Hand-over note, visit to a steel fabricator with three halls

They move castings and welded frames between halls with a hired forklift that is too small. They want a battery-driven platform cart with a flat deck. A crane loads it, and one person drives it by radio, walking alongside. We expect ten carts a year with sister firms. It should be a middle-priced machine. Their own fitters, with a lathe, a drill and a welding set, will look after it.

- Payload is 30 t, set down flat or on two timbers across the deck. The load's centre may lie 150 mm off the middle across, or 400 mm along.
- The usable deck is at least 3.5 x 1.7 m and at most 950 mm high. Long pieces overhang both ends, so nothing may stand above the deck.
- The gates and the parking bay allow 2.4 m of width and 4.8 m of length over everything.
- The concrete is up to 40 mm out of true under a cart this size. In the gateways, door stops 50 mm high stand in the middle of the lane, and the cart must pass over them with its wheels to either side.
- There is a 4% ramp between two halls. The cart must start on it laden and park on it.
- It should do at least 20 m/min on the level, and turn within a 6.5 m radius at the outer wheel. It must also steer fully laden at standstill.
- It needs three hours of laden travel per charge, then an overnight charge from a 230 V, 16 A socket.
- Batteries must come out without a crane. The site has pallet trucks whose lowered forks are 85 mm high.
- Empty, it must stay under 6 t for their lorry, with points for lashing.
- It crosses an open yard in rain.
- There must be a stop button at each end and on the radio, and no single fault may defeat a stop.

The designer's answer:

**What 30 t does to four wheels**

I allow 5 t for the cart, so 35 t stands on the floor, or 8,750 kg a wheel. A load 150 mm off across adds 30,000 x 150 / 1,665 = 2,700 kg to one rear wheel. A load 400 mm off along adds 30,000 x 400 / 2,250 / 2 = 2,670 kg to each wheel of one axle. The worst wheel carries about 11,450 kg. A press-on polyurethane tyre of 559 x 305 is rated for 11,900, so that is the tyre.

**Keeping all four on a bad floor**

On 40 mm of twist a rigid frame can stand on two diagonal wheels, at 17.5 t each. Three wheels put the same 17.5 t on the single one. Both overload the tyre. So the front axle rocks on a pin along the cart, 2 degrees each way, which is 1,665 x tan 2° = 58 mm between the front wheels. The price is that the rear tyres alone resist roll.

The 100 mm pin runs in two bronze bushes between hangers under the frame. With the load forward it carries 224 kN in double shear, 14 MPa.

**Frame and deck height**

The height is a stack: axle top at 469, 119 up to the girders, 300 of girder and 12 of deck make 900 mm. The axle's ribs and its rocking need only 69 of the 119, but the frame's lowest edge would then be 70 mm up. Door stops of 50, concrete 40 out of true and a nose that dips by 21 ask for 111, so the frame stands 50 higher. Two box girders of 150 x 300 x 12 run from end beam to end beam. With all 30 t on one line at mid-length they see 147 kN x 1.125 m over two sections, about 110 MPa.

Cross members and edge beams share one channel, 160 x 80 x 10. A timber with half the load puts 74 kN/m on the cross member under it. Its arm reaches 667 mm from girder to deck edge, so 16.5 kN m gives 117 MPa. Between cross members 485 mm apart the deck plate sees 187 MPa (PL/8). An 8 mm plate would see 420, above the yield of S355, so the deck is 12 mm.

**Driving the rear wheels**

Rolling resistance at the start is an estimate, 3.5% of the weight or 12.0 kN. The ramp adds 13.7 kN. Each rear wheel has a 48 V induction motor of 21.5 N m and a 216:1 planetary reducer: 21.5 x 216 x 0.92 = 4,270 N m. Two wheels push 30.6 kN against the 25.7 needed. At 3,100 rpm the cart does 25 m/min.

A gearbox inside the hub would have to carry 11 t on its own bearings. Instead the wheel runs on a hollow spindle and a half shaft brings only torque. At the reducer's 5,500 N m peak the shaft's 51 mm neck sees 211 MPa of shear, which suits quenched and tempered 42CrMo4, as that yields in shear at about 375.

Each motor has a spring-applied brake of 20 N m, 4,320 N m at the wheel. Parking laden on the ramp takes 1,920 each.

**Steering at standstill**

Steering by driving the two sides at different speeds fails. Dragging the tyres sideways takes about 0.6 x 343 kN x 1.125 m = 230 kN m, and the drives give 25. So the front wheels steer on kingpins.

I estimate 8,000 N m to twist each laden tyre at rest. Through arms with a lever of 266 mm that is 60 kN straight ahead. At full lock the inner wheel's lever is much shorter, and it is about 81 kN. A through-rod cylinder 100/50 gives 61.8 kN at 105 bar and 73.6 at the 125 bar relief. Its 120 mm stroke each way turns the outer wheel 26 degrees and the inner 30.

**Kingpins and stubs**

A forward load puts 112 kN on a front wheel, 232 mm outboard of its kingpin. The bushes, 295 mm apart, answer with 88 kN each, and the 80 mm kingpin bends with about 105 MPa. A roller thrust bearing under the upper eye carries the weight. The stub sees 132 MPa at its 100 mm shoulder, and the hollow rear spindle 150. Front and rear share bearings, 32220 and 32215, and the slotted nut.

**Batteries that a pallet truck can fetch**

Three hours at an estimated mean of 4.5 kW is 13.5 kWh. Two lead-acid blocks of 24 V, 400 Ah hold 19.2 kWh, so 70% is used. Lithium would be lighter, but the cart has mass to spare and a middle price to keep.

One block sits on each side between the axles, in a cradle whose floor is 140 mm up, 55 above the lowered forks. With the frame 50 lower it would be 5, and uneven concrete can take 40. The cradle hangs by its lips on two rails, over pegs, and its bar is bolted to the rails' ends. The truck lifts it 20 mm and carries it out.

**Ten a year**

At this volume press tools and dies don't pay. The frame, axle and covers are laser-, plasma- or flame-cut plate, sawn sections and simple bends, welded. Seats that must line up are bored or faced after welding, so their plates carry stock. The one casting is the rear spindle: from bar it would take 131 kg of steel for a piece of about 20 kg.

**Controls, cables and hoses**

A nose in front covers the cabinet, charger and mains inlet. Its top slopes from 842 mm, so the beacon on it ends at about 880, under deck level. The inlet and charger stand on the earthed frame, and the nose carries no mains.

Two inverters, contactors, a 24 V converter and a two-channel safety relay sit on an aluminium plate that leads their heat into the frame. The stop buttons at both ends and the radio are in series in both channels. A welded contactor bars the reset.

Each cable to the chassis leaves by its own gland. Most then run on rungs between the girders, with power on the right and signals on the left until just behind mid-length. Battery leads are 70 mm², motor leads 35. Two hoses join the power pack to the cylinder, with slack for rocking.

**Order of assembly and service**

The frame is welded upside down on its deck, then bored. The finished axle goes up between the hangers and takes its pin. Drive units come up from below and are bolted through with their spindles, then wheels, pump and cabinet follow. The nose is plugged in before it is bolted on; skirts and batteries come last. Kingpins, links, hubs and the rocking pin have grease nipples.

**Check against the brief**

- Payload and offsets: on the level the worst tyre carries 11,450 of 11,900 kg, with either offset but not both at once. A cart of the full 6 t would make it 11,700. A tall load on the ramp, or on concrete that leans 40 mm across, can use up the rest, so the buyer must be asked how high the loads' centre lies, and the tyre worked out for it before release. Two timbers must share the load about evenly, since all of it on one would bring the deck plate past its yield, to 374 MPa. If the buyer can't promise that, the deck needs closer cross members. Frame and axle welds are to be tested with a proof load.
- Deck: met, 4.0 x 1.98 m at 900 mm, against at least 3.5 x 1.7 and at most 950, with nothing fixed above it.
- Outside size: met within 4.8 x 2.4 m, 4.33 m long and 2.06 m wide over the hanging shackles, or about 2.12 m with the front wheels at full lock.
- Floor: twist is met, 58 mm against 40. The frame's lowest edge is 120 mm up unladen. The nose is as low and reaches 1,196 mm past the front axle, so it can dip by 40 x 1,196 / 2,250 = 21, and over the door stops 120 - 50 - 40 - 21 = 9 is left on the worst floor. The tail, 875 mm past the rear axle, dips by 16 and keeps 14. The grease nipples under the front axle, 104 up, keep 104 - 50 - 40 = 14 too. Whether that covers the tyres' squash and wear is to be tested.
- Ramp: met on paper, 30.6 against 25.7 kN; the start is to be tested. With the load 400 mm forward the rear tyres carry only 119 kN and need a grip of 25.7 / 119 = 0.22, so the test must include wet concrete. The brakes hold 4,320 N m a wheel against 1,920 for parking. The nose reaches 1,196 mm past the front axle, so at the ramp's foot it keeps 120 - 48 = 72 mm, less the tyres' squash.
- Speed: met, 25 m/min against 20.
- Turning: met. The outer wheel's angle gives 5.4 m and the inner's 5.8, both under 6.5, so the tyres scrub a little.
- Steering at standstill: missed at full lock, which needs about 81 kN with a centred load; the relief allows 73.6. Short of that it is just enough, to be tested. Missed at any angle with 30 t lying 400 mm forward, which needs about 78 kN even straight ahead. The driver must then let the cart roll. The cylinder must become a 125/50, which gives 129 kN at 125 bar; full lock with that load needs 81 x 11,420 / 8,750 = 106. Steering then takes 1.75 times as long. The thicker barrel needs new feet and blocks on the axle, and these with their bolts, the arms and the links have to be worked out for the force.
- Three hours and overnight charging: to be tested. 280 Ah at 40 A takes 7 hours plus the finish.
- Battery exchange: to be tested. The forks have 55 mm on a flat floor with new tyres. Uneven concrete can take 40 of it, which leaves 55 - 40 = 15 for the cradle's sag and tyre wear. On the worst floor the site's trucks must lift to 140 + 20 + 40 = 200 mm; both are still to be checked. The cradles can't be dragged out without a truck.
- Mass: about 5 t by estimate; the first cart is to be weighed. Four shackles serve for lashing.
- Rain: to be tested.
- Stops: the three buttons are there, wired in two channels. That no single fault defeats them is to be tested.
- Price: not costed.
- Upkeep by the site's fitters: missed for the tyres, which need a press. The buyer must be asked whether a tyre dealer can change them. The rest is to be tried on the first cart.

One more weak spot is towing: the brakes' hand releases are reached only with the tail skirt off. The skirt needs a hatch opposite the handles, which isn't drawn yet.

To the buyer: the wider steering cylinder and the tail skirt's hatch are not yet in the model that follows. It can't be released for building until both are in and the tyre is worked out for the loads' height.

design.py (build123d, millimetres) builds the pieces and their assembly, and ends with product, the parts list, where each made piece names the folder of its shop programs. Its other words: bodies: what moves as one, the first standing still; joins: how the copies of a body hold; joints: a tree, each at 0 in the pose drawn; stops: copies that meet at the end of a range; loops: pins that close a linkage; couples: gears, screws, belts and cables; rolls: how it runs on the floor; cables: drawn only; order: each copy with the way it comes from, and how far; show: about six seconds of the product at work; along: threaded on before the wire is fixed; carries: the load of its use; yearly: how many are made in a year; spec: the ratings, loads, sizes and flows of such a product; drives: what moves each axis; tools: tool points with their payload; unit: two parts of one bought reducer or screw; harnesses: wires and cables with their ends, holds and runs, cut to length; tolerances: datums, sizes and fits that matter, by piece. Part 1 of 5:

FILE: design.py
"""Battery platform transporter, 30 t: two driven rear wheels, a rocking steered front axle, radio control.

The nose points to -y, so +x is the cart's left side.
"""

import math

from build123d import *


X, Y, Z = Vector(1, 0, 0), Vector(0, 1, 0), Vector(0, 0, 1)
SIDES = (1, -1)  # left, right
CUT = Mode.SUBTRACT
PITCH = {4: 0.7, 5: 0.8, 6: 1, 8: 1.25, 10: 1.5, 12: 1.75, 16: 2, 20: 2.5}  # ISO 261 coarse
CLEAR = {4: 4.5, 5: 5.5, 6: 6.6, 8: 9, 10: 11, 12: 13.5, 16: 17.5, 20: 22}  # ISO 273 medium
LOOSE = {8: 10, 10: 12, 16: 18.5}  # ISO 273 coarse, for covers on the welded frame

# Deck and frame
DECK_L, DECK_W, DECK_H = 4000, 2000, 900
DECK_T = 12
DECK_LAND, DECK_R = 8, 30  # the beam's flange shows beside the deck and takes the stitch welds
END_Y, SIDE_X, UNDER = DECK_L / 2, DECK_W / 2, DECK_H - DECK_T
BEAM_H, BEAM_W, BEAM_T, BEAM_MITRE = 160, 80, 10, 30  # one channel for all beams
BEAM_LOW, BEAM_Z, WEB_X = UNDER - BEAM_H, UNDER - BEAM_H / 2, SIDE_X - BEAM_W
RECESS_X = WEB_X + BEAM_T
SKIN_T, PLATE_T, END_T = 3, 8, 10
END_HALF = 885  # half the width of end plate, nose flange and tail skirt
END_BEAM_Y = END_Y - END_T - BEAM_W
GIRDER_X, GIRDER_W, GIRDER_H, GIRDER_T, GIRDER_R = 250, 150, 300, 12, 18
GIRDER_IN, GIRDER_OUT, GIRDER_LOW = GIRDER_X - GIRDER_W / 2, GIRDER_X + GIRDER_W / 2, UNDER - GIRDER_H
AXLE_Y = 1125
CROSS_YS = (-1560, -AXLE_Y, -560, 0, 560, AXLE_Y, 1560)
GUSSET_YS, GUSSET_L, GUSSET_H = (CROSS_YS[0], CROSS_YS[1], CROSS_YS[4], CROSS_YS[6]), 260, 120
RIB_T, END_RIB_Y, LIFT_RIB_T = 12, 1950, 25
VENT_D, VENT_Z, VENT_YS = 16, UNDER - BEAM_T - 10, [s * y for s in SIDES for y in range(80, 501, 60)]  # charging gas leaves under the top flange
DOWEL_D, DOWEL_L, DOWEL_SEAT, REAMER_SHORT = 12, 30, 18, 0.5  # ISO 2338
SKIM = 0.5  # taken off a seat after welding
EDGE_BREAK = 0.4  # on cut edges that a hand meets, where the piece is too large to tumble
WELD_LAND, WELD_BEVEL = 2, 45  # of an edge that is welded right through from one side
SHACKLE_X, SHACKLE_Z, SHACKLE_PIN, SHACKLE_BAR, SHACKLE_JAW, SHACKLE_DROP = 968, 816, 22, 19, 31, 55
SHACKLE_THREAD = (-SHACKLE_JAW / 2, 2 - SHACKLE_JAW / 2 - SHACKLE_BAR)  # in the far eye
RUNG_YS = (-1780, -1460, -1125, -780, -440, -100, 240, 640, 1000, 1380, 1740)  # cable ladder
RUNG_W, RUNG_T, RUNG_FOOT, RUNG_Z = 30, 4, 45, GIRDER_LOW + GIRDER_R
TIE_SLOT, TIE_PITCH = (12, 6), 30
LUG_L, LUG_TIE, LUG_LAP, LUG_XS, TAIL_LUG_X, SENSOR_LUG_Y = 85, 57, 20, (480, 700), 440, -1450  # weld-on cable lugs

# Skirts
SKIRT_LOW, SKIRT_TOP, SEAM_Y, SEAM = 120, BEAM_LOW - 1, 1870, 1
BAY_FRONT, BAY_REAR = -324, 400
CORNER_R, TONGUE_W, FILLER = 50, 60, 75
ARCH_R, ARCH_TOE_R = 315, 40
SLOT_L, SLOT_H, SLOT_R, SLOT_Z = 135, 62, 18, 649
FRONT_SLOTS, REAR_SLOTS, TAIL_SLOTS = (-1550, -645), (695, 1550), (-640, -200, 200, 640)
POST_A, POST_B, POST_T, POST_HOLE = 90, 60, 8, 32
POST_Z, POST_PITCH = 428, 270
POST_L = 2 * (BEAM_LOW - POST_Z)
SKIRT_ROWS = [POST_Z + k * POST_PITCH for k in (-1, 0, 1)]
SCREW_EDGE = 40
FRONT_COLUMNS, REAR_COLUMNS = (SCREW_EDGE - SEAM_Y, BAY_FRONT - POST_HOLE), (BAY_REAR + POST_HOLE, SEAM_Y - SCREW_EDGE)
TAIL_COLUMNS = (SCREW_EDGE - END_HALF, 0, END_HALF - SCREW_EDGE)  # the tail
TAB_L, TAB_PITCH = 110, 66
FRONT_SCREWS = [(y, z) for y in FRONT_COLUMNS for z in SKIRT_ROWS] + [(-AXLE_Y + s * TAB_PITCH / 2, SKIRT_ROWS[2]) for s in SIDES]
REAR_SCREWS = [(y, z) for y in REAR_COLUMNS for z in SKIRT_ROWS] + [(AXLE_Y + s * TAB_PITCH / 2, SKIRT_ROWS[2]) for s in SIDES]
TAIL_SCREWS = [(x, z) for x in TAIL_COLUMNS for z in SKIRT_ROWS]
NAME_PLATE, RATING_PLATE, RATING_Y, SIGN_T = (460, 96), (260, 46), 1585, 2

# Nose
NOSE_T, NOSE_D, NOSE_ANGLE, NOSE_ANGLE_T = 4, 321, 60, 6  # the hood is stitch-welded to the toes of a frame of angles
NOSE_ROOT, NOSE_FACE = END_HALF - NOSE_ANGLE + NOSE_ANGLE_T, 672  # half widths
NOSE_TOP, NOSE_SLOPE, NOSE_SEAM = 842, 15, NOSE_ANGLE + 1
OPENING_W, OPENING_TOP = 890, 672
JAMB_X, JAMB_TOP = END_HALF - NOSE_ANGLE, NOSE_TOP - NOSE_ANGLE_T
JAMB_Z = (SKIRT_LOW + JAMB_TOP) / 2
NOSE_SCREW_X, NOSE_SCREW_Z, NOSE_ROWS = 858, 871, (145, 395, 645)
NOSE_SIDE_SCREWS = [(s * NOSE_SCREW_X, z) for s in SIDES for z in NOSE_ROWS]
NOSE_TOP_SCREWS = [(k * NOSE_SCREW_X / 3, NOSE_SCREW_Z) for k in range(-3, 4)]
# on the slope: across, and up the slope from the seam
BEACON_AT, HATCH_KNOB, EYE_SCREWS = (0, -200), (-705, -100), [(s * 435, -60) for s in SIDES]  # the screws stop the threads for two lifting eyes
ANTENNA_AT = (-100, -110)  # behind the beacon
HATCH_EDGE, HATCH_L = -595, 155
HATCH_LAP, HATCH_EAR = 10, 13  # round the opening under the hatch, and round its nut
BEACON_PITCH, LEAD_HOLE, M12_OUT = 99, 20, 16

# Wheels. Stations (_S) run outward from the tyre's inner face.
TYRE_D, TYRE_SEAT, TYRE_BAND = 559, 406.4, 12  # press-on band 22 x 12 x 16 inch
TYRE_W = 305
AXLE_Z, WHEEL_X = TYRE_D / 2, SIDE_X - 15 - TYRE_W
RIM_TUBE, RIM_T, RIM_LIP, RIM_CONE = 419, 36, 5, 60
RIM_BORE, RIM_SEAT = RIM_TUBE - 2 * RIM_T, 357  # as rolled, and as machined for the discs
DISC_T, OUTER_DISC_S, INNER_DISC_S, DISC_PLAY = 20, TYRE_W - 90, 70, 0.4
DISC_HOLES, DISC_HOLE_D, DISC_HOLE_PCD = 6, 24, 288
HUB_D, HUB_NOSE_D, HUB_IN_S, HUB_OUT_S = 220, 176, 22, TYRE_W - 63
INNER_BEARING = (100, 180, 49, 46, 39)  # 32220: bore, outside, width, cone, cup
OUTER_BEARING = (75, 130, 33.25, 31, 27)  # 32215
SEAL_D, SEAL_W = 120, 12  # shaft seal 120 x 180 x 12
SHOULDER_S, OUTER_CUP_S, STUB_FILLET = 37, 185, 8
INNER_CUP_S, NUT_S = SHOULDER_S + INNER_BEARING[2], OUTER_CUP_S + OUTER_BEARING[2]
NUT_THREAD, NUT_PITCH, NUT_D, NUT_H, NUT_SLOT = 70, 2, 92, 12, 8  # ISO 2982 KM 14
TAB_WASHER_T, KEYWAY_W, KEYWAY_DEPTH, KEYWAY_S = 1.5, 8, 3.5, NUT_S - 1  # MB 14
RELIEF_S, RELIEF_W, RELIEF_D, SPINDLE_END_S = 214, 4, 67, 235
SLIP = 0.02  # g6 under the bearing cones, and on pilots
CAP_STEPS = ((HUB_NOSE_D, 12), (128, 24), (110, 36))  # diameter, height
CAP_PILOT, CAP_PCD, CAP_SCREWS, CAP_THREAD, CAP_DOWELS = 3, 153, 8, 22, 4
NIPPLE_D, NIPPLE_PITCH, NIPPLE_THREAD, GREASE_D = 10, 1, 9, 4

# Drive
BRACKET_PLATE, BRACKET_W, BRACKET_S, BOX_LOW = 35, 340, -26, 120
BRACKET_T, BRACKET_SEAT = BRACKET_PLATE - 2 * SKIM, 290
REDUCER_S = BRACKET_S - BRACKET_T
BULKHEAD_T, BULKHEAD_HALF = 20, WHEEL_X + BRACKET_S + 15
FLANGE_D, FLANGE_T, FLANGE_PCD, FLANGE_BOLTS, SPIGOT_D, SPIGOT_L = 280, 25, 240, 12, 180, 10
SPINDLE_BORE, SHAFT_END_S, SHAFT_GREASE = 59, REDUCER_S - 100, 12
SPLINE_TEETH, SPLINE_MODULE, SPLINE_ANGLE, SPLINE_L, SPLINE_PLAY = 54, 1, 25, 70, 0.1
SHAFT_D, SPLINE_ROOT = SPLINE_MODULE * (SPLINE_TEETH + 2), SPLINE_MODULE * (SPLINE_TEETH - 2.5)
NECK_D, NECK_L, NECK_RAMP = 51, 18, 6  # the hob runs out here
REDUCER_L, RATIO = 255, 216
MOTOR_FLANGE, MOTOR_PCD, MOTOR_SPIGOT, MOTOR_FLANGE_T = 300, 265, 230, 15  # IEC FF265
MOTOR_D, MOTOR_L, ROTOR_D = 200, 250, 118
PHASE_R, PHASE_PITCH, PHASE_BACK = 112, 34, 135
BRAKE_D, BRAKE_L, BRAKE_PCD = 148, 64, 132
YOKE_Z, YOKE_R, YOKE_BOSS, YOKE_PIN, RELEASE_L, RELEASE_SWING = 32, 78, 100, 6, 400, 10  # the brake's hand release
ENCODER_D, ENCODER_L, ENCODER_PITCH, ENCODER_SOCKET_Z = 58, 36, 74, 22
ENCODER_BORE, ENCODER_SHAFT, ENCODER_FLAT = 12, 24, 5  # its hollow shaft slides onto the motor's tail; the flat lies this far from the axis
COLLAR_D, COLLAR_L, SET_SCREW, SET_SCREW_L = 24, 15, 4, 6
MOTOR_S = REDUCER_S - REDUCER_L
BRAKE_S = MOTOR_S - MOTOR_L
ENCODER_S = BRAKE_S - BRAKE_L

# Steering axle, about its own middle
KINGPIN_X, KINGPIN_D, RUN = 600, 80, 0.06  # RUN: H8/f7 in the bushes
KNUCKLE_W, KNUCKLE_H, CROSS_PIN = 140, 200, 16
KINGPIN_S = KINGPIN_X - WHEEL_X
THRUST_D, THRUST_H, THRUST_WASHER = 115, 28, 8.5  # 81216
RIM_GAP, EYE_FLANK = 8, 35  # the wheel's rim runs this far from the upper eye; the eye's flanks lean back further than the wheel steers
AXLE_PLATE_T, AXLE_HALF_W, AXLE_EYE_R, AXLE_BOX = 60, 95, WHEEL_X - KINGPIN_X - RIM_GAP, KINGPIN_X - 120
AXLE_WEB_T, AXLE_WEB_Y = 20, 80
AXLE_RIB_T, AXLE_RIB_H, AXLE_RIB_WAIST, AXLE_RIB_TIP, AXLE_RIB_HALF = 25, 100, 40, 30, KINGPIN_X + 15
AXLE_RIB_Y = AXLE_WEB_Y - AXLE_WEB_T + AXLE_RIB_T / 2
KING_BUSH_D, KING_BUSH_L, KING_BUSH_FLANGE, KING_BUSH_COLLAR, END_PLAY, PRESS = 90, AXLE_PLATE_T - 1, 115, 5, 0.5, 0.05
BUSH_PRESS, BUSH_CLOSES = 0.09, 0.07  # a bush's bore closes as it is pressed in
SHIM_T, EYE_SEAT_X = 2, KINGPIN_X - 65  # the shim is picked from 1 to 3 thick to set the end play
WEB_TOP, WEB_LOW = KNUCKLE_H / 2 + THRUST_H + SHIM_T - SKIM, SKIM - KNUCKLE_H / 2 - KING_BUSH_COLLAR - END_PLAY
AXLE_TOP, AXLE_LOW = WEB_TOP + AXLE_PLATE_T, WEB_LOW - AXLE_PLATE_T
KINGPIN_TOP, KING_NIPPLE_R, KING_GREASE = AXLE_TOP + KING_BUSH_COLLAR, 27, (KING_BUSH_L + KING_BUSH_COLLAR) / 2
TRUNNION_D, BOSS_D, BOSS_BORE, TRUNNION_GREASE = 100, 160, 120, 112
ROCK_BUSH_L, ROCK_BUSH_FLANGE, ROCK_BUSH_COLLAR = 55, 150, 10
FLUTES, FLUTE_CUTTER, FLUTE_DEPTH, FLUTE_LAND = 8, 12, 0.8, 7  # grease grooves along a bush, closer together than the kingpin swings
RING_GROOVE_W, RING_GROOVE_DEPTH, RING_GROOVE_Z = 5, 1.2, KING_BUSH_COLLAR - KING_GREASE
HANGER_PLATE, HANGER_R, HANGER_FACING, HANGER_FACE_D = 45, 100, 3, 210  # the facing takes up what the welding leaves; a shim at each end sets the play
HANGER_T, HANGER_Y = HANGER_PLATE - HANGER_FACING, AXLE_HALF_W + ROCK_BUSH_COLLAR + END_PLAY / 2 + SHIM_T
TRUNNION_HALF = HANGER_Y + HANGER_T
KNEE_X, KNEE_L, KNEE_H, KNEE_T = 205, 150, 95, 20
KEEPER_T, KEEPER_ON_PIN, KEEPER_ON_HANGER = 12, [(s * 30, 0) for s in SIDES], [(s * 30, 90) for s in SIDES]
ROCK, STOP_W, STOP_L = 2, 60, 80
ROCK_STOP_H = round(GIRDER_LOW - AXLE_Z - AXLE_TOP / math.cos(math.radians(ROCK)) - (GIRDER_X + STOP_W / 2) * math.tan(math.radians(ROCK)), 1)
STEER_STOP_X, STEER_STOP_H = KINGPIN_X - 195, 67
ARM_L, ARM_ANGLE, ARM_T, EYE_R, FORK_GAP = 270, 10, 20, 35, 23
ARM_FLANGE_PLATE, ARM_FLANGE_H, ARM_BOLTS, ARM_THREAD, ARM_DOWELS = 25, 190, (136, 90), 30, (136, 0)
ARM_FLANGE_T = ARM_FLANGE_PLATE - SKIM
ARM_ROOT, ARM_ROOT_W = KNUCKLE_W / 2 + ARM_FLANGE_T, 116
ARM_PIN = (-ARM_L * math.sin(math.radians(ARM_ANGLE)), ARM_L * math.cos(math.radians(ARM_ANGLE)))
CYLINDER_Y, ROD_HALF, STROKE = 255, 370, 120  # the link at the end that extends stays within 5 degrees of the rod
CYLINDER_BORE, ROD_D, BARREL_D, BARREL_HALF, PISTON_L, PORT_X, PORT_OUT = 100, 50, 115, 190, 50, 138, 85
FOOT_X, FOOT_W, FOOT_H, FOOT_Y, FOOT_T, FOOT_PITCH, FOOT_THREAD = 165, 50, 190, CYLINDER_Y - 60, 25, 150, 35
LINK_DX, LINK_DY = KINGPIN_X + ARM_PIN[0] - ROD_HALF, ARM_PIN[1] - CYLINDER_Y
LINK_L, LINK_T, LINK_EYE_R = math.hypot(LINK_DX, LINK_DY), 20, 38
BALL_BORE, BALL_OD, BALL_W, BALL_RING_W, BALL_D = 30, 47, 22, 18, 40.7  # GE30ES-2RS
BALL_SEAT = BALL_OD - 0.03  # P7
FORK_H = FORK_GAP + 2 * ARM_T
PIN_HEAD_D, PIN_HEAD_H, PIN_GRIP, PIN_L = 40, 6, FORK_H + END_PLAY, 70
PIN_GREASE = PIN_HEAD_H + FORK_H / 2
CLIP_GROOVE_D, CLIP_GROOVE_W, CLIP_T = 28.6, 1.6, 1.5  # DIN 471 30 x 1.5
SENSOR_SHAFT, SENSOR_SEAT, SENSOR_RISE, SENSOR_PITCH, SENSOR_FEET, SENSOR_THREAD = 6, 12, 30, 50, (-115, -140), 11
SENSOR_HEXAGON = KING_BUSH_COLLAR - SENSOR_RISE
SENSOR_TIP = SENSOR_HEXAGON - SENSOR_SEAT + 3

# Battery bay
RAIL_Y, RAIL_W, RAIL_H, RAIL_Z, RAIL_END, RAIL_THREAD = 278, 50, 80, 636, 984, 28
RAIL_L, RAIL_TOP, RAIL_LOW, RAIL_OUT = RAIL_END - GIRDER_OUT, RAIL_Z + RAIL_H / 2, RAIL_Z - RAIL_H / 2, RAIL_Y + RAIL_W / 2
BAR_L, BAR_H, BAR_T = 626, 86, 12
CRADLE_W, CRADLE_LOW, CRADLE_T, CRADLE_LIP = 500, 140, 4, 48  # a lowered pallet truck is 85 high
RAIL_LEAD, RAIL_LEAD_ANGLE, LIP_LEAD, LIP_HOLE, PEG_PITCH, CRADLE_LIFT = 10, 30, 25, 20, 520, 20
CRADLE_SHORT = 12  # of the girder and the rails' welds, so that the bar always seats
CRADLE_L = RAIL_L - CRADLE_SHORT - 2 * PLATE_T
WINDOW_W, WINDOW_LOW, WINDOW_TOP = 360, 172, 595
BATTERY_L, BATTERY_W, BATTERY_H, BATTERY_X = 604, 484, 450, 650  # 12 cells 5 PzS 400
BATTERY_RIB = 20
POLE_X, POLE_Y, POLE_H, POLE_FUSE_H, POLE_WASHER_T = 190, 180, 12, 10, 2
POLES = [(POLE_X, s * POLE_Y) for s in SIDES]  # plus, minus
BATTERY_Z = CRADLE_LOW + PLATE_T
WATER_TOP, WATER_LOW = Vector(BATTERY_L / 2 + 12, 150, BATTERY_H - 20), Vector(BATTERY_L / 2 + 12, 85, 112)
HOSE_D, HOSE_BORE, HOSE_TAIL = 14, 10, 15
INDICATOR_L, COUPLING_D, COUPLING_L = 66, 22, 15
CONNECTOR_X, CONNECTOR_Y, CONNECTOR_Z = 948, 356, 480
CONNECTOR_L, CONNECTOR_W, CONNECTOR_T, CONNECTOR_PITCH, PLUG_L = 108, 70, 33, 35, 76  # SB350

# Hydraulic power pack
SHELF_W, SHELF_D, SHELF_T, SHELF_Z = 260, 240, 8, 180
PUMP_X, PUMP_Y, BUFFER_H, PACK_FOOT_T = -460, -635, 30, 5
PACK_Z, PUMP_STUDS = SHELF_Z + BUFFER_H, [(225, 0, 80 + s * 25) for s in SIDES]
PUMP_FEET = [(a * 100, b * 82) for a in SIDES for b in SIDES]

# Cabinet. Places on door and heat plate are (x, z) of the cart.
CABINET_W, CABINET_H, CABINET_D, CABINET_Z, CABINET_T, CABINET_LIP = 790, 500, 252, 400, 2, 15
CABINET_LOW, CABINET_TOP = CABINET_Z - CABINET_H / 2, CABINET_Z + CABINET_H / 2
DOOR_D, DOOR_GAP = 18, 2
DOOR_Y = -END_Y - CABINET_D - DOOR_GAP - DOOR_D
HINGE_X, HINGE_D, HINGE_RISE, HINGE_T = 280, 10, 5.5, 3
HINGE_Y, HINGE_Z = DOOR_Y + DOOR_D + HINGE_RISE, CABINET_LOW - HINGE_RISE
HINGE = Vector(0, HINGE_Y, HINGE_Z)
FRAME_W, FRAME_H, FRAME_TUBE, FRAME_WALL = CABINET_W - 10, CABINET_H - 10, 15, 1.5  # the door's inner frame
GASKET_W, GASKET_T = 10, 4.5  # squeezed to 3 on the cabinet's lips
STAY_LUG_W, STAY_LUG_T, STAY_REACH, STAY_EYE_W, STAY_PIN, STAY_PITCH, STAY_THREAD = 40, 12, 29, 10, 8, 24, 12
STAY_BLOCK_X = FRAME_TUBE + (STAY_LUG_T - FRAME_W) / 2
STAY_X = STAY_BLOCK_X + (STAY_LUG_T + STAY_EYE_W) / 2
STAY_HEAD, STAY_FOOT = Vector(STAY_X, HINGE_Y + 35, CABINET_TOP - CABINET_T - STAY_REACH), Vector(STAY_X, DOOR_Y + CABINET_T + STAY_REACH, HINGE_Z + 167)
DOOR_OPENS, STAY_L, STAY_BORE_END = 90, (STAY_FOOT - STAY_HEAD).length, 250
STAY_STROKE = (HINGE + (STAY_FOOT - HINGE).rotate(Axis.X, DOOR_OPENS) - STAY_HEAD).length - STAY_L
PANEL_HOLE, PANEL_THREAD, LEGEND_T = 22.3, 22, 1.5  # IEC 60947-5-1
LATCHES, LATCH_GRIP, CAM_T = [(s * 298, 605) for s in SIDES], DOOR_D + DOOR_GAP + CABINET_T, 3
BUTTONS = [(x, z) for z in (540, 485) for x in (85, 120, 155)]
KEY_AT, READY_AT, WARNING_AT, POWER_AT, STOP_AT, RESET_AT = BUTTONS
DISPLAY_AT, GAUGE_AT, GAUGE_D = (224, 515), (309, 515), 52
RECEIVER_AT, RECEIVER_W, RECEIVER_H, RECEIVER_HOLES = (278, 321), 80, 45, [(a * 24, b * 75) for a in SIDES for b in SIDES]
POCKET_AT, POCKET_HOLES = (-351, 312), [(0, s * 78) for s in SIDES]
DOOR_SCREWS = [(c[0] + u, c[1] + v) for c, holes in ((RECEIVER_AT, RECEIVER_HOLES), (POCKET_AT, POCKET_HOLES)) for u, v in holes]
HEAT_W, HEAT_H, HEAT_T = 756, 456, 10
HEAT_Y = -END_Y - CABINET_T - HEAT_T
CABINET_BOLTS, CORNER_STUDS = ([(s * 365, CABINET_Z + e * v) for s in SIDES for e in (-1, 1)] for v in (100, 212))
PLATE_STUDS = CORNER_STUDS + [(s * 100, z) for s in SIDES for z in (440, CORNER_STUDS[1][1])]  # the inner four press the window's gasket
GLAND_WINDOW, GLAND_WINDOW_R, GLAND_WINDOW_Z = (370, 90), 10, 540
SEAL_LINE, SEAL_GROOVE_W, SEAL_GROOVE_DEPTH, WINDOW_GASKET_T = 11, 12, 3.3, 5  # the gasket's middle lies this far outside the window; it is squeezed by a third
GLANDS = {12: (15, 20, 6.1), 16: (19, 23, 7.2), 20: (25, 27, 10.1), 25: (30, 30, 13.3)}  # M x 1.5: spanner, height, bore as tightened on its one cable
GLAND_PITCH, GLAND_NUTS = 1.5, {12: 17, 16: 22}
UPPER_ROW, LOWER_ROW = (GLAND_WINDOW_Z + s * 22 for s in SIDES)
REAR_GLANDS = {  # thread, x, z
    "plus": (25, -160, UPPER_ROW), "pump plus": (16, -118, UPPER_ROW), "pump minus": (16, -82, UPPER_ROW), "minus": (25, -40, UPPER_ROW),
    **{f"{hand} {phase}": (20, x + 35 * n, LOWER_ROW) for hand, x in (("right", -128), ("left", -23)) for n, phase in enumerate("UVW", -1)},
    **{name: (16, 20 + 36 * k, UPPER_ROW) for k, name in enumerate(("right encoder", "left brake", "valve", "tail beacon", "pendant"))},
    **{name: (16, 48 + 36 * k, LOWER_ROW) for k, name in enumerate(("left encoder", "right brake", "sensor", "tail stop"))}}
TOP_GLANDS, TOP_GLAND_D = {"charger plus": (12, -350), "charger minus": (12, -315), "interlock": (16, 295), "beacon": (16, 330), "horn": (16, 365)}, 170
COAX_X, COAX_D, SMA_D, SMA_PITCH, SMA_OUT = 372, 222, 6.35, 0.706, 11  # SMA bulkhead in the roof, 1/4-36
EAR_T = 4  # the mounting flange of each bought unit
INVERTERS, INVERTER_EARS = [(-5, 320), (-165, 320)], (134, 184)
POST_H, PHASE_V, PLUS_V, MINUS_V = 84, 70, 0, -70  # studs of an inverter: height, and place up its face
CONTACTORS, CONTACTOR_EARS, CONTACTOR_V = [(-280, 345), (-345, 415)], (0, 100), 25
FUSE_BOX_AT, FUSE_BOX_EARS, FUSE_XS, FUSE_V, FUSE_H = (-290, 570), (160, 0), (-54, -18, 18, 54), 24, 36
PHASE_STUDS, FUSE_STUDS = [(k * PHASE_PITCH, PHASE_V) for k in (-1, 0, 1)], [*[(x, -FUSE_V) for x in FUSE_XS], (FUSE_XS[1], FUSE_V)]
STUD_L, RING_T, EARTH_WASHER_T = 16, 1, 0.7
INSULATOR_X, MINUS_STUDS, BUS_W, BUS_T = -280, {"converter": -320, "pump": -240, "charger": -205, "battery": -45}, 25, 4
GUARD_W, GUARD_T, GUARD_RISE, GUARD_END, GUARD_TIE_D, GUARD_TIE_PITCH = 35, 12, 110, 14, 6, 18  # it covers the plus bar, and the B- cables are tied to its face
GUARD_WASHER_T = 1.6
GUARD_PILLARS, GUARD_TIES = [(x, INVERTERS[0][1] + PLUS_V) for x in (-335, 92)], {"pump": MINUS_STUDS["pump"], "charger": MINUS_STUDS["charger"], "battery": -155}
CONVERTER_AT, CONVERTER_EARS = (230, 210), (150, 60)
RAIL_AT, RAIL_EARS = (270, 575), (80, 0)
BOARD_AT, BOARD_W, BOARD_H, BOARD_T, BOARD_RISE = (245, 385), 220, 130, 1.6, 15
BOARD_HOLES, BOARD_HOLE_D = [(u, v) for u in (-103, -35, 35, 103) for v in (-58, 58)] + [(-103, 0), (103, 0)], 4.3
CHARGER_AT, CHARGER_EARS, HORN_AT, HORN_EARS = (-620, 430), (220, 340), (560, 570), (100, 0)  # in the nose
MAINS_SOCKET, CHARGER_STUD, EARTH_AT = (-95, 158, 45), (-20, 155, 45), (-560, 680)  # on the charger's top, and on the end plate
INLET_X, INLET_D, INLET_Z, INLET_EARS, INLET_BOX, INLET_GRIP = -650, 120, 708, (50, 84), 48, 55  # under the hatch
PENDANT_Y, PENDANT_Z, PENDANT_EARS = -1817, 818, (83, 32)  # size 10 B bulkhead housing
PENDANT_CUTOUT, PENDANT_CORNER, BACK_BOX, BACK_BOX_EARS = (60, 35), 3, (100, 64, 70), (0, 80)  # its panel cut-out, and the wiring box behind
HANDSET_X, HANDSET_Y, HANDSET_TURN = -775, -1480, 32
TAIL_BEACON_X, TAIL_STOP_X, STOP_BOX_EARS = 0, 600, (86, 0)


# Features that many pieces share

def rod(d, z0, z1, mode=Mode.ADD):
    """A round bar or a bore along z."""
    with Locations((0, 0, (z0 + z1) / 2)):
        Cylinder(d / 2, abs(z1 - z0), mode=mode)


def block(w, h, z0, z1, mode=Mode.ADD):
    """A square bar or a pocket along z."""
    with Locations((0, 0, (z0 + z1) / 2)):
        Box(w, h, abs(z1 - z0), mode=mode)


def drilled(d, depth):
    """A blind hole down from z = 0, ending in the drill's point."""
    rod(d, -depth, 0, CUT)
    with Locations((0, 0, -depth)):
        Cone(0, d / 2, 0.3 * d, align=(Align.CENTER, Align.CENTER, Align.MAX), mode=CUT)


def tapped(d, depth):
    """A blind thread, drilled three pitches deeper."""
    drilled(d - PITCH[d], depth + 3 * PITCH[d])
    rod(d, -depth, 0, CUT)


def reamed(d, depth):
    """A blind dowel hole, drilled a little deeper."""
    drilled(d - 0.3, depth + REAMER_SHORT)
    rod(d, -depth, 0, CUT)


def grease_way(depth, reach):
    """A nipple's thread, a way down from it, and a cross hole out along +y."""
    drilled(NIPPLE_D - NIPPLE_PITCH, depth + GREASE_D)
    rod(NIPPLE_D, -NIPPLE_THREAD, 0, CUT)
    with Locations(at(0, 0, -depth, Y)):
        rod(GREASE_D, 0, reach, CUT)


def at(x, y, z, axis=Z, across=None):
    """A place: the piece's z lies along axis, its x along across."""
    return Location(Plane((x, y, z), x_dir=across or (Y if abs(axis.X) > 0.9 else X), z_dir=axis))


def half_section(*corners):
    """The outline of a turned piece, from (diameter, z) corners."""
    with BuildSketch(Plane.XZ) as section:
        with BuildLine():
            Polyline(*[(d / 2, z) for d, z in corners], close=True)
        make_face()
    return section.sketch


def folded(plane, t, r, *corners):
    """The section of a bent sheet, from the corners of its middle line and the inside radius."""
    with BuildSketch(plane) as section:
        with BuildLine():
            FilletPolyline(*corners, radius=r + t / 2)
        trace(line_width=t)
    return section.sketch


def weld_bevel(y, t, way):
    """The bevel on the +z face of a plate that lies about z = 0, and runs this way along y from its edge."""
    return Plane((0, y, WELD_LAND - t / 2)).rotated((way * WELD_BEVEL, 0, 0))


def broad_faces(blank, t):
    """Both sides of a flat or bent plate that is this thick."""
    return ShapeList(face for face in blank.faces() if 2 * face.area > t * face.outer_wire().length)


def cut_edges(blank, t):
    """Where they meet its outline and windows; round holes are left out."""
    edges = [edge for face in broad_faces(blank, t) for edge in face.edges()]
    return [edge for edge in edges if edges.count(edge) == 1 and not edge.is_closed]


def dressed(blank, t):
    """A plate with its cut edges broken."""
    with BuildPart() as plate:
        add(blank)
        chamfer(cut_edges(plate.part, t), EDGE_BREAK)
    return plate.part


def sawn_ends(section):
    """The upper and the lower end of a section that lies along z."""
    return ShapeList(max(section.faces().filter_by(GeomType.PLANE), key=lambda face: s * face.normal_at().Z * face.area) for s in SIDES)


def circle_of(pcd, count, start=0):
    return [(pcd / 2 * math.cos(a), pcd / 2 * math.sin(a)) for a in (math.radians(start + 360 * k / count) for k in range(count))]


def ears(pitch, centre=(0, 0)):
    """The two or four fixing holes of a unit."""
    return sorted({(centre[0] + a * pitch[0] / 2, centre[1] + b * pitch[1] / 2) for a in SIDES for b in SIDES})


HEAT_PLATE_SCREWS = [*(p for c in INVERTERS for p in ears(INVERTER_EARS, c)), *(p for c in CONTACTORS for p in ears(CONTACTOR_EARS, c)),
                     *ears(FUSE_BOX_EARS, FUSE_BOX_AT), *ears(CONVERTER_EARS, CONVERTER_AT)]
END_PLATE_SCREWS = ears(CHARGER_EARS, CHARGER_AT) + ears(HORN_EARS, HORN_AT)
HUB_DOWELS = circle_of(CAP_PCD, CAP_DOWELS, 180 / CAP_SCREWS)
STANDOFFS = [(BOARD_AT[0] + u, BOARD_AT[1] + v) for u, v in BOARD_HOLES]


# The welded frame

def channel(length):
    """Its back lies on y = 0, its flanges point to +y."""
    with BuildPart() as beam:
        with BuildSketch():
            Rectangle(BEAM_H, BEAM_W, align=(Align.CENTER, Align.MIN))
            with Locations((0, BEAM_T)):
                Rectangle(BEAM_H - 2 * BEAM_T, BEAM_W, align=(Align.CENTER, Align.MIN), mode=CUT)
        extrude(amount=length / 2, both=True)
    return beam.part


def bar(w, h, length):
    with BuildPart() as sawn:
        block(w, h, 0, length)
    return sawn.part


def rounded_plate(w, h, r, t):
    with BuildPart() as plate:
        with BuildSketch():
            RectangleRounded(w, h, r)
        extrude(amount=t)
    return plate.part


def deck_blank():
    return rounded_plate(DECK_L, DECK_W - 2 * DECK_LAND, DECK_R, DECK_T)


def make_deck():
    return dressed(deck_blank(), DECK_T)


def make_right_edge_beam():
    half, lean = END_Y - SKIN_T, math.radians(BEAM_MITRE)
    with BuildPart() as beam:
        add(channel(2 * half))
        for s in SIDES:
            split(bisect_by=Plane((0, 0, s * half), z_dir=(0, math.sin(lean), s * math.cos(lean))), keep=Keep.BOTTOM)
        fillet(sawn_ends(beam).edges(), EDGE_BREAK)
        with Locations(*[at(VENT_Z - BEAM_Z, 0, y, Y) for y in VENT_YS]):
            rod(VENT_D, 0, BEAM_T, CUT)
        chamfer(beam.edges().filter_by(lambda edge: edge.is_closed).group_by(Axis.Y)[-1], EDGE_BREAK)
    return beam.part


def make_left_edge_beam():
    with BuildPart() as beam:
        add(make_right_edge_beam())
        with BuildSketch(Plane(at(PENDANT_Z - BEAM_Z, 0, PENDANT_Y, Y, Z))):
            RectangleRounded(*PENDANT_CUTOUT, PENDANT_CORNER)
            for thread, pitch in ((4, PENDANT_EARS), (5, BACK_BOX_EARS)):
                with Locations(*ears(pitch)):
                    Circle(thread / 2)
        extrude(amount=BEAM_T, mode=CUT)
    return beam.part


def make_front_beam():
    return channel(2 * WEB_X)


def make_tail_beam():
    with BuildPart() as beam:
        add(channel(2 * WEB_X))
        for x, pitch in ((TAIL_BEACON_X, (BEACON_PITCH, 0)), (TAIL_STOP_X, STOP_BOX_EARS)):
            with Locations(at(0, 0, x, Y, Z)):
                rod(LEAD_HOLE, 0, BEAM_T, CUT)
                with Locations(*ears(pitch)):
                    rod(5, 0, BEAM_T, CUT)
    return beam.part


def make_girder():
    with BuildPart() as girder:
        with BuildSketch():
            RectangleRounded(GIRDER_W, GIRDER_H, GIRDER_R)
            RectangleRounded(GIRDER_W - 2 * GIRDER_T, GIRDER_H - 2 * GIRDER_T, GIRDER_R - GIRDER_T, mode=CUT)
        extrude(amount=END_BEAM_Y, both=True)
        with Locations(at(0, -GIRDER_H / 2, 0, Y)):
            rod(CLEAR[8], 0, GIRDER_T, CUT)  # drain
    return girder.part


def make_outer_cross_member():
    return channel(WEB_X - GIRDER_OUT)


def make_inner_cross_member():
    return channel(2 * GIRDER_IN)


def make_gusset():
    with BuildPart() as gusset:
        with BuildSketch():
            Polygon((0, 0), (0, -GUSSET_H), (20, -GUSSET_H), (GUSSET_L, -20), (GUSSET_L, 0), align=None)
        extrude(amount=RIB_T / 2, both=True)
    return gusset.part


def make_end_rib():
    with BuildPart() as rib:
        Box(BEAM_W - BEAM_T, BEAM_H - 2 * BEAM_T, RIB_T, align=(Align.MIN, Align.CENTER, Align.CENTER))
    return rib.part


def make_lifting_rib():
    with BuildPart() as rib:
        Box(BEAM_W - BEAM_T, BEAM_H - 2 * BEAM_T, LIFT_RIB_T, align=(Align.MIN, Align.CENTER, Align.CENTER))
        with Locations((SHACKLE_X - RECESS_X, SHACKLE_Z - BEAM_Z)):
            Hole((SHACKLE_PIN + 0.5) / 2)
    return rib.part


def end_plate_blank():
    with BuildPart() as plate:
        with BuildSketch():
            with Locations((0, SKIRT_LOW)):
                Rectangle(2 * END_HALF, UNDER - SKIRT_LOW, align=(Align.CENTER, Align.MIN))
            with Locations((0, GLAND_WINDOW_Z)):
                RectangleRounded(*GLAND_WINDOW, GLAND_WINDOW_R, mode=CUT)
            for thread, places in ((10, NOSE_SIDE_SCREWS + NOSE_TOP_SCREWS), (8, CABINET_BOLTS + PLATE_STUDS), (5, END_PLATE_SCREWS)):
                with Locations(*places):
                    Circle(thread / 2, mode=CUT)
        extrude(amount=END_T)
    return plate.part


def make_end_plate():
    return dressed(end_plate_blank(), END_T)


def left_corner_cover_blank():
    """Front left and rear right; its origin is the cart's corner on the floor. A tongue runs up to the deck."""
    start, half = END_HALF - SIDE_X, SKIN_T / 2
    with BuildPart() as cover:
        section = folded(Plane.XY.offset(SKIRT_LOW), SKIN_T, CORNER_R - SKIN_T, (start, half), (-half, half), (-half, END_Y - SEAM_Y - SEAM))
        extrude(section, amount=BEAM_LOW - SKIRT_LOW, dir=Z)
        with Locations((start + TONGUE_W / 2, half)):
            block(TONGUE_W, SKIN_T, BEAM_LOW, UNDER)
    return cover.part


def make_left_corner_cover():
    return dressed(left_corner_cover_blank(), SKIN_T)


def right_corner_cover_blank():
    with BuildPart() as cover:
        add(left_corner_cover_blank())
        mirror(about=Plane.YZ, mode=Mode.REPLACE)
    return cover.part


def make_right_corner_cover():
    return dressed(right_corner_cover_blank(), SKIN_T)


def make_corner_filler():
    with BuildPart() as filler:
        with BuildSketch() as outline:
            Rectangle(FILLER, FILLER, align=(Align.MAX, Align.MAX))
            fillet(outline.vertices().sort_by_distance((0, 0, 0))[0], CORNER_R - SKIN_T)
        extrude(amount=SKIN_T)
    return filler.part


def angle_bar(length, a=POST_A, b=POST_B, t=POST_T):
    with BuildPart() as angle:
        with BuildSketch():
            Rectangle(a, t, align=Align.MIN)
            Rectangle(t, b, align=Align.MIN)
        extrude(amount=length / 2, both=True)
        chamfer(sawn_ends(angle).edges(), EDGE_BREAK)
    return angle.part


def make_skirt_post():
    with BuildPart() as post:
        add(angle_bar(POST_L))
        with Locations(*[at(POST_HOLE, 0, z - POST_Z, Y) for z in SKIRT_ROWS]):
            rod(8, 0, POST_T, CUT)
    return post.part


def make_skirt_tab():
    with BuildPart() as tab:
        add(angle_bar(TAB_L))
        with Locations(*[at(0, BEAM_LOW - SKIRT_ROWS[2], s * TAB_PITCH / 2, X) for s in SIDES]):
            rod(8, 0, POST_T, CUT)
    return tab.part


def make_cable_rung():
    x, half = GIRDER_IN - RUNG_T / 2, RUNG_T / 2
    with BuildPart() as rung:
        extrude(folded(Plane.XZ, RUNG_T, RUNG_T, (-x, RUNG_FOOT), (-x, half), (x, half), (x, RUNG_FOOT)), amount=RUNG_W / 2, both=True)
        with BuildSketch(), GridLocations(TIE_PITCH, 0, 11, 1):
            SlotOverall(*TIE_SLOT, rotation=90)
        extrude(amount=RUNG_T, mode=CUT)
    return rung.part


def make_cable_lug():
    """Its origin is on its top face, between the two slots for a tie; the welded end is toward -x."""
    with BuildPart() as lug:
        with BuildSketch():
            with Locations((LUG_L / 2 - LUG_TIE, 0)):
                RectangleRounded(LUG_L, RUNG_W, 4)
            with GridLocations(TIE_PITCH, 0, 2, 1):
                SlotOverall(*TIE_SLOT, rotation=90, mode=CUT)
        extrude(amount=-RUNG_T)
    return lug.part


def drive_bulkhead_blank():
    with BuildPart() as plate:
        with BuildSketch() as outline:
            with Locations((0, BOX_LOW)):
                Rectangle(2 * BULKHEAD_HALF, UNDER - BOX_LOW, align=(Align.CENTER, Align.MIN))
            chamfer(outline.vertices().group_by(Axis.Y)[0], 10)
            with Locations((0, GIRDER_LOW)):  # the girders and the cable ladder lie in this notch
                Rectangle(2 * GIRDER_OUT, GIRDER_H, align=(Align.CENTER, Align.MIN), mode=CUT)
            with Locations((0, (BOX_LOW + GIRDER_LOW) / 2)):  # air for the motors, and a way to the brakes
                SlotOverall(480, 200, mode=CUT)
        extrude(amount=BULKHEAD_T / 2, both=True)
    return plate.part


def make_drive_bulkhead():
    return dressed(drive_bulkhead_blank(), BULKHEAD_T)


def drive_bracket_blank():
    with BuildPart() as plate:
        with BuildSketch(Plane.XY.offset(-SKIM)):
            with Locations((BOX_LOW + 10 - AXLE_Z, 0)):
                Rectangle(BEAM_LOW - BOX_LOW - 10, BRACKET_W, align=(Align.MIN, Align.CENTER))
        extrude(amount=BRACKET_PLATE)
        Hole(SPIGOT_D / 2)
        with PolarLocations(FLANGE_PCD / 2, FLANGE_BOLTS):
            Hole(CLEAR[20] / 2)
    return plate.part


def make_drive_bracket():
    """Both faces have a seat, square to the register."""
    with BuildPart() as plate:
        add(dressed(drive_bracket_blank(), BRACKET_PLATE))
        for z in (-SKIM, BRACKET_T):
            block(BRACKET_SEAT, BRACKET_SEAT, z, z + SKIM, CUT)
    return plate.part


def make_hanger_knee():
    """It braces a trunnion hanger against the girder, fore and aft."""
    with BuildPart() as knee:
        with BuildSketch():
            Polygon((0, -12), (0, -KNEE_H), (20, -KNEE_H), (KNEE_L, -20), (KNEE_L, 0), (12, 0), align=None)
        extrude(amount=KNEE_T / 2, both=True)
    return knee.part


def trunnion_hanger_blank():
    top = GIRDER_LOW - AXLE_Z
    with BuildPart() as plate:
        with BuildSketch(Plane.XY.offset(-HANGER_FACING)) as outline:
            Polygon((0, 0), (HANGER_R, 0), (HANGER_R, 100), (GIRDER_OUT - GIRDER_R, top - 60), (GIRDER_OUT - GIRDER_R, top), (0, top), align=None)
            fillet(outline.vertices().sort_by_distance((HANGER_R, 100, 0))[0], 60)
            mirror(about=Plane.YZ)
            Circle(HANGER_R)
        extrude(amount=HANGER_PLATE)
        Hole(TRUNNION_D / 2)
        with Locations(*KEEPER_ON_HANGER):
            Hole(12 / 2)
    return plate.part


def make_trunnion_hanger():
    """Its thrust face is z = 0, square to the bore, and runs out below so that the shim slides in."""
    with BuildPart() as plate:
        add(dressed(trunnion_hanger_blank(), HANGER_PLATE))
        rod(HANGER_FACE_D, -HANGER_FACING, 0, CUT)
    return plate.part


def make_rock_stop():
    return bar(STOP_W, STOP_L, ROCK_STOP_H)


def make_battery_rail():
    """Its top is toward +y; the nose is tapered to lead the cradle in."""
    with BuildPart() as rail:
        block(RAIL_W, RAIL_H, -RAIL_L, 0)
        for out, half in ((X, RAIL_W / 2), (-X, RAIL_W / 2), (Y, RAIL_H / 2)):
            split(bisect_by=Plane((half - RAIL_LEAD) * out, z_dir=out + math.tan(math.radians(RAIL_LEAD_ANGLE)) * Z), keep=Keep.BOTTOM)
        tapped(16, RAIL_THREAD)
        with Locations(*[at(0, RAIL_H / 2, (s * PEG_PITCH - RAIL_L + CRADLE_SHORT) / 2, Y) for s in SIDES]):
            reamed(DOWEL_D, DOWEL_SEAT)
    return rail.part


def make_rail_hanger():
    return rounded_plate(60, BEAM_LOW - RAIL_LOW - 10, 3, RIB_T)


def make_connector_plate():
    """Welded to the post behind the bay; its origin is the middle of the connector."""
    with BuildPart() as plate:
        with BuildSketch() as outline:
            with Locations((BAY_REAR - CONNECTOR_Y, 0)):
                Rectangle(90, 60, align=(Align.MAX, Align.CENTER))
            fillet(outline.vertices().group_by(Axis.X)[0], 8)
            with Locations(*ears((CONNECTOR_PITCH, 0))):
                Circle(5 / 2, mode=CUT)
        extrude(amount=PLATE_T)
    return plate.part


def make_inlet_shelf():
    """Welded to the end plate, toward +y; its origin is under the middle of the mains inlet."""
    with BuildPart() as shelf:
        with BuildSketch() as outline:
            with Locations((0, INLET_D)):
                Rectangle(70, INLET_D + 52, align=(Align.CENTER, Align.MAX))
            fillet(outline.vertices().group_by(Axis.Y)[0], 8)
            with Locations(*ears(INLET_EARS)):
                Circle(5 / 2, mode=CUT)
        extrude(amount=-PLATE_T)
    return shelf.part


def pump_shelf_blank():
    """It hangs from a cross member; its origin is under the middle of the pump."""
    back = CROSS_YS[2] + BEAM_W / 2 + SHELF_T / 2 - PUMP_Y
    with BuildPart() as shelf:
        section = folded(Plane.YZ, SHELF_T, 1.5 * SHELF_T, (-SHELF_D / 2, -SHELF_T / 2), (back, -SHELF_T / 2), (back, BEAM_Z - SHELF_Z))
        extrude(section, amount=SHELF_W / 2, both=True)
        with Locations(*PUMP_FEET):
            rod(CLEAR[8], -SHELF_T, 0, CUT)
    return shelf.part


def make_pump_shelf():
    return dressed(pump_shelf_blank(), SHELF_T)


# Covers

def skirt(start, end, slots, screws, arch=None):
    with BuildPart() as sheet:
        with BuildSketch() as outline:
            with Locations((start, SKIRT_LOW)):
                Rectangle(end - start, SKIRT_TOP - SKIRT_LOW, align=Align.MIN)
            if arch:
                with Locations((arch, AXLE_Z)):
                    Circle(ARCH_R, mode=CUT)
                fillet(outline.vertices().group_by(Axis.Y)[0].sort_by(Axis.X)[1:3], ARCH_TOE_R)
            with Locations(*[(u, SLOT_Z) for u in slots]):
                RectangleRounded(SLOT_L, SLOT_H, SLOT_R, mode=CUT)
            with Locations(*screws):
                Circle(LOOSE[8] / 2, mode=CUT)
        extrude(amount=SKIN_T / 2, both=True)
    return sheet.part


def front_skirt_blank():
    return skirt(-SEAM_Y, BAY_FRONT, FRONT_SLOTS, FRONT_SCREWS, -AXLE_Y)


def make_front_skirt():
    return dressed(front_skirt_blank(), SKIN_T)


def rear_skirt_blank():
    return skirt(BAY_REAR, SEAM_Y, REAR_SLOTS, REAR_SCREWS, AXLE_Y)


def make_rear_skirt():
    return dressed(rear_skirt_blank(), SKIN_T)


def tail_skirt_blank():
    return skirt(SEAM - END_HALF, END_HALF - SEAM, TAIL_SLOTS, TAIL_SCREWS)


def make_tail_skirt():
    return dressed(tail_skirt_blank(), SKIN_T)


def name_plate_blank():
    return rounded_plate(*NAME_PLATE, 4, SIGN_T)


def make_name_plate():
    return dressed(name_plate_blank(), SIGN_T)


def make_rating_plate():
    return rounded_plate(*RATING_PLATE, 4, SIGN_T)


# The nose's origin is on the floor under the middle of the end plate's face.
SLOPE = Plane((0, -NOSE_SEAM, NOSE_TOP)).rotated((NOSE_SLOPE, 0, 0))
SLOPE_L = (NOSE_D - NOSE_SEAM) / math.cos(math.radians(NOSE_SLOPE))


def nose_half_width(down_slope):
    return NOSE_ROOT - (NOSE_ROOT - NOSE_FACE) * down_slope / SLOPE_L

def nose_angle(length, gauge, stations):
    with BuildPart() as angle:
        add(angle_bar(length, NOSE_ANGLE, NOSE_ANGLE, NOSE_ANGLE_T))
        with Locations(*[at(gauge, 0, z, Y) for z in stations]):
            rod(LOOSE[10], 0, NOSE_ANGLE_T, CUT)
    return angle.part


def make_nose_head():
    return nose_angle(2 * END_HALF, NOSE_SCREW_Z - JAMB_TOP, [x for x, _ in NOSE_TOP_SCREWS])


def make_nose_jamb():
    return nose_angle(JAMB_TOP - SKIRT_LOW, NOSE_SCREW_X - JAMB_X, [z - JAMB_Z for z in NOSE_ROWS])


def make_mirrored_nose_jamb():
    with BuildPart() as jamb:
        add(make_nose_jamb())
        mirror(about=Plane.XY, mode=Mode.REPLACE)
    return jamb.part


def nose_shell_blank():
    half, high = NOSE_T / 2, NOSE_TOP - NOSE_T
    low = SLOPE.from_local_coords((0, -SLOPE_L, -NOSE_T)).Z
    neck, cheek = Vector(NOSE_ROOT - half, -NOSE_SEAM), Vector(NOSE_FACE - half / 2, half - NOSE_D)
    facet, bend = (neck - cheek).length, 1.5 * NOSE_T
    with BuildPart() as shell:
        section = folded(Plane.XY.offset(SKIRT_LOW), NOSE_T, NOSE_T, neck, cheek, (0, cheek.Y))
        extrude(section, amount=high - SKIRT_LOW, dir=Z)
        with BuildSketch(Plane(cheek, x_dir=neck - cheek, z_dir=(neck - cheek).cross(Z))):  # the facet's edge follows the slope
            Polygon((-facet, low), (bend, low), (facet, high - 0.6), (facet + bend, high - 0.6), (facet + bend, NOSE_TOP), (-facet, NOSE_TOP), align=None)
        extrude(amount=5 * NOSE_T, both=True, mode=CUT)
        with Locations((0, -NOSE_D)):
            block(2 * (NOSE_FACE - bend), 4 * NOSE_T, low, NOSE_TOP, CUT)
        mirror(about=Plane.YZ)
        with BuildSketch(Plane.XZ.offset(NOSE_D)):
            RectangleRounded(OPENING_W, 2 * OPENING_TOP, 10)
        extrude(amount=-NOSE_T, mode=CUT)
    return shell.part


def make_nose_shell():
    return dressed(nose_shell_blank(), NOSE_T)


def nose_top_blank():
    with BuildPart() as top:
        with BuildSketch(SLOPE):
            Polygon((-NOSE_FACE, -SLOPE_L), (NOSE_FACE, -SLOPE_L), (NOSE_ROOT, 0), (-NOSE_ROOT, 0), align=None)
        extrude(amount=-NOSE_T)
        with BuildSketch(SLOPE) as openings:
            inner, upper, lower, (ear_x, ear_y) = HATCH_EDGE - HATCH_LAP, 2 * HATCH_LAP, HATCH_L - HATCH_LAP, (c + HATCH_EAR for c in HATCH_KNOB)
            Polygon((inner, -upper), (2 * HATCH_LAP - nose_half_width(upper), -upper), (2 * HATCH_LAP - nose_half_width(-ear_y), ear_y), (ear_x, ear_y),
                    (ear_x, -lower), (inner, -lower), align=None)
            fillet(openings.vertices(), 6)
            for d, places in ((LEAD_HOLE, [BEACON_AT]), (CLEAR[5], ears((BEACON_PITCH, 0), BEACON_AT)), (16.2, [ANTENNA_AT]), (CLEAR[6], [HATCH_KNOB]), (CLEAR[8], EYE_SCREWS)):
                with Locations(*places):
                    Circle(d / 2)
        extrude(amount=-NOSE_T, mode=CUT)
    return top.part


def make_nose_top():
    return dressed(nose_top_blank(), NOSE_T)


def make_charging_hatch():
    with BuildPart() as hatch:
        with BuildSketch() as outline:
            Polygon((HATCH_EDGE, -NOSE_T), (-nose_half_width(NOSE_T), -NOSE_T), (-nose_half_width(HATCH_L), -HATCH_L), (HATCH_EDGE, -HATCH_L), align=None)
            fillet(outline.vertices(), 5)
            with Locations(HATCH_KNOB):
                Circle(CLEAR[6] / 2, mode=CUT)
        extrude(amount=SKIN_T)
    return hatch.part


# Battery cradles: each hangs by its lips on two rails, over four pegs, and its bar is bolted to their ends.
# It can't be dragged: a pallet truck lifts it off the pegs and carries it out.

def cradle_side_blank():
    with BuildPart() as side:
        section = folded(Plane.YZ, CRADLE_T, CRADLE_T, (-CRADLE_T / 2, CRADLE_LOW), (-CRADLE_T / 2, RAIL_TOP + CRADLE_T / 2), (CRADLE_LIP, RAIL_TOP + CRADLE_T / 2))
        extrude(section, amount=CRADLE_L / 2, both=True)
        chamfer(side.edges().filter_by(Axis.Z).group_by(Axis.Y)[-1], LIP_LEAD)
        with Locations(*ears((PEG_PITCH, 0), (0, RAIL_Y - CRADLE_W / 2))):
            rod(LIP_HOLE, RAIL_TOP, RAIL_TOP + CRADLE_T, CUT)
    return side.part


def make_cradle_side():
    return dressed(cradle_side_blank(), CRADLE_T)


def cradle_floor_blank():
    with BuildPart() as floor:
        block(CRADLE_L, CRADLE_W - 2 * CRADLE_T, 0, PLATE_T)
        Hole(LEAD_HOLE / 2)  # drain
    return floor.part


def make_cradle_floor():
    return dressed(cradle_floor_blank(), PLATE_T)


def cradle_end_blank():
    with BuildPart() as end:
        with BuildSketch():
            with Locations((0, CRADLE_LOW)):
                Rectangle(CRADLE_W, RAIL_TOP - CRADLE_LOW, align=(Align.CENTER, Align.MIN))
            with Locations((0, WINDOW_LOW)):
                RectangleRounded(WINDOW_W, WINDOW_TOP - WINDOW_LOW, 4, align=(Align.CENTER, Align.MIN), mode=CUT)
        extrude(amount=PLATE_T / 2, both=True)
    return end.part


def make_cradle_end():
    return dressed(cradle_end_blank(), PLATE_T)


def bay_bar_blank():
    with BuildPart() as flat:
        add(rounded_plate(BAR_L, BAR_H, 3, BAR_T))
        with Locations(*ears((2 * RAIL_Y, 0))):
            Hole(LOOSE[16] / 2)
    return flat.part


def make_bay_bar():
    return dressed(bay_bar_blank(), BAR_T)


# Wheels: z is the station

def make_wheel_rim():
    with BuildPart() as rim:
        revolve(half_section((RIM_SEAT, 0), (TYRE_SEAT + PRESS, 0), (TYRE_SEAT + PRESS, TYRE_W), (TYRE_SEAT - 2 * RIM_LIP, TYRE_W),
                             (RIM_SEAT, TYRE_W - RIM_CONE), (RIM_SEAT, OUTER_DISC_S), (RIM_BORE, OUTER_DISC_S), (RIM_BORE, INNER_DISC_S + DISC_T),
                             (RIM_SEAT, INNER_DISC_S + DISC_T)), Axis.Z)
        ends = rim.edges().filter_by(GeomType.CIRCLE).group_by(Axis.Z)
        chamfer(ends[0] + ends[-1], EDGE_BREAK)
    return rim.part


def wheel_disc(bore):
    with BuildPart() as disc:
        rod(RIM_SEAT - DISC_PLAY, 0, DISC_T)
        Hole((bore + DISC_PLAY) / 2)
    return disc.part


def make_outer_wheel_disc():
    return wheel_disc(HUB_NOSE_D)


def make_inner_wheel_disc():
    with BuildPart() as disc:
        add(wheel_disc(HUB_D))
        with PolarLocations(DISC_HOLE_PCD / 2, DISC_HOLES):
            Hole(DISC_HOLE_D / 2)
    return disc.part


def make_wheel_hub():
    big, small = INNER_BEARING[1] - PRESS, OUTER_BEARING[1] - PRESS  # P7
    with BuildPart() as hub:
        revolve(half_section((big, HUB_IN_S), (HUB_D, HUB_IN_S), (HUB_D, OUTER_DISC_S), (HUB_NOSE_D, OUTER_DISC_S), (HUB_NOSE_D, HUB_OUT_S), (small, HUB_OUT_S),
                             (small, OUTER_CUP_S), (small - 14, OUTER_CUP_S), (small - 14, OUTER_CUP_S - 12), (big - 18, INNER_CUP_S + 12), (big - 18, INNER_CUP_S),
                             (big, INNER_CUP_S)), Axis.Z)
        ends = hub.edges().filter_by(GeomType.CIRCLE).group_by(Axis.Z)
        chamfer(ends[0] + ends[-1], 1)
        with Locations((0, 0, HUB_OUT_S)), PolarLocations(CAP_PCD / 2, CAP_SCREWS):
            tapped(12, CAP_THREAD)
        with Locations(*[(*p, HUB_OUT_S) for p in HUB_DOWELS]):
            reamed(DOWEL_D, DOWEL_SEAT)
    return hub.part


def stub_axle(root):
    """From the seal's land at the root to the thread's end, as knuckles and drive spindles share it."""
    big, small = INNER_BEARING[0] - SLIP, OUTER_BEARING[0] - SLIP
    return [(SEAL_D, root), (SEAL_D, SHOULDER_S - 3), (SEAL_D - 2, SHOULDER_S), (big, SHOULDER_S), (big, INNER_CUP_S), (small, OUTER_CUP_S - 4), (small, RELIEF_S - 1),
            (small - 2, RELIEF_S), (RELIEF_D, RELIEF_S), (RELIEF_D, RELIEF_S + RELIEF_W), (NUT_THREAD, RELIEF_S + RELIEF_W), (NUT_THREAD, SPINDLE_END_S - 1.5),
            (NUT_THREAD - 3, SPINDLE_END_S)]


def stub_keyway():
    """Toward +x, for the tongue of the nut's tab washer."""
    with BuildSketch(Plane(at(NUT_THREAD / 2 - KEYWAY_DEPTH, 0, SPINDLE_END_S, X, Z))) as keyway:
        SlotCenterToCenter(2 * (SPINDLE_END_S - KEYWAY_S), KEYWAY_W)
    return keyway.sketch


def shoulder_roots(builder, *places):
    """The circular edges at these (diameter, z)."""
    return [e for e in builder.edges().filter_by(GeomType.CIRCLE) if any(abs(2 * e.radius - d) < 0.1 and abs(e.arc_center.Z - z) < 0.01 for d, z in places)]


def cap_blank():
    """The stepped cap with its pilot and screw holes; its seat is z = 0."""
    with BuildPart() as cap:
        for d, height in CAP_STEPS:
            rod(d, 0, height)
        chamfer(shoulder_roots(cap, *CAP_STEPS), 2)
        rod(OUTER_BEARING[1] - PRESS - RUN, -CAP_PILOT, 0)
        chamfer(cap.edges().sort_by(Axis.Z)[0], 0.5)
        with PolarLocations(CAP_PCD / 2, CAP_SCREWS):
            Hole(CLEAR[12] / 2)
    return cap.part
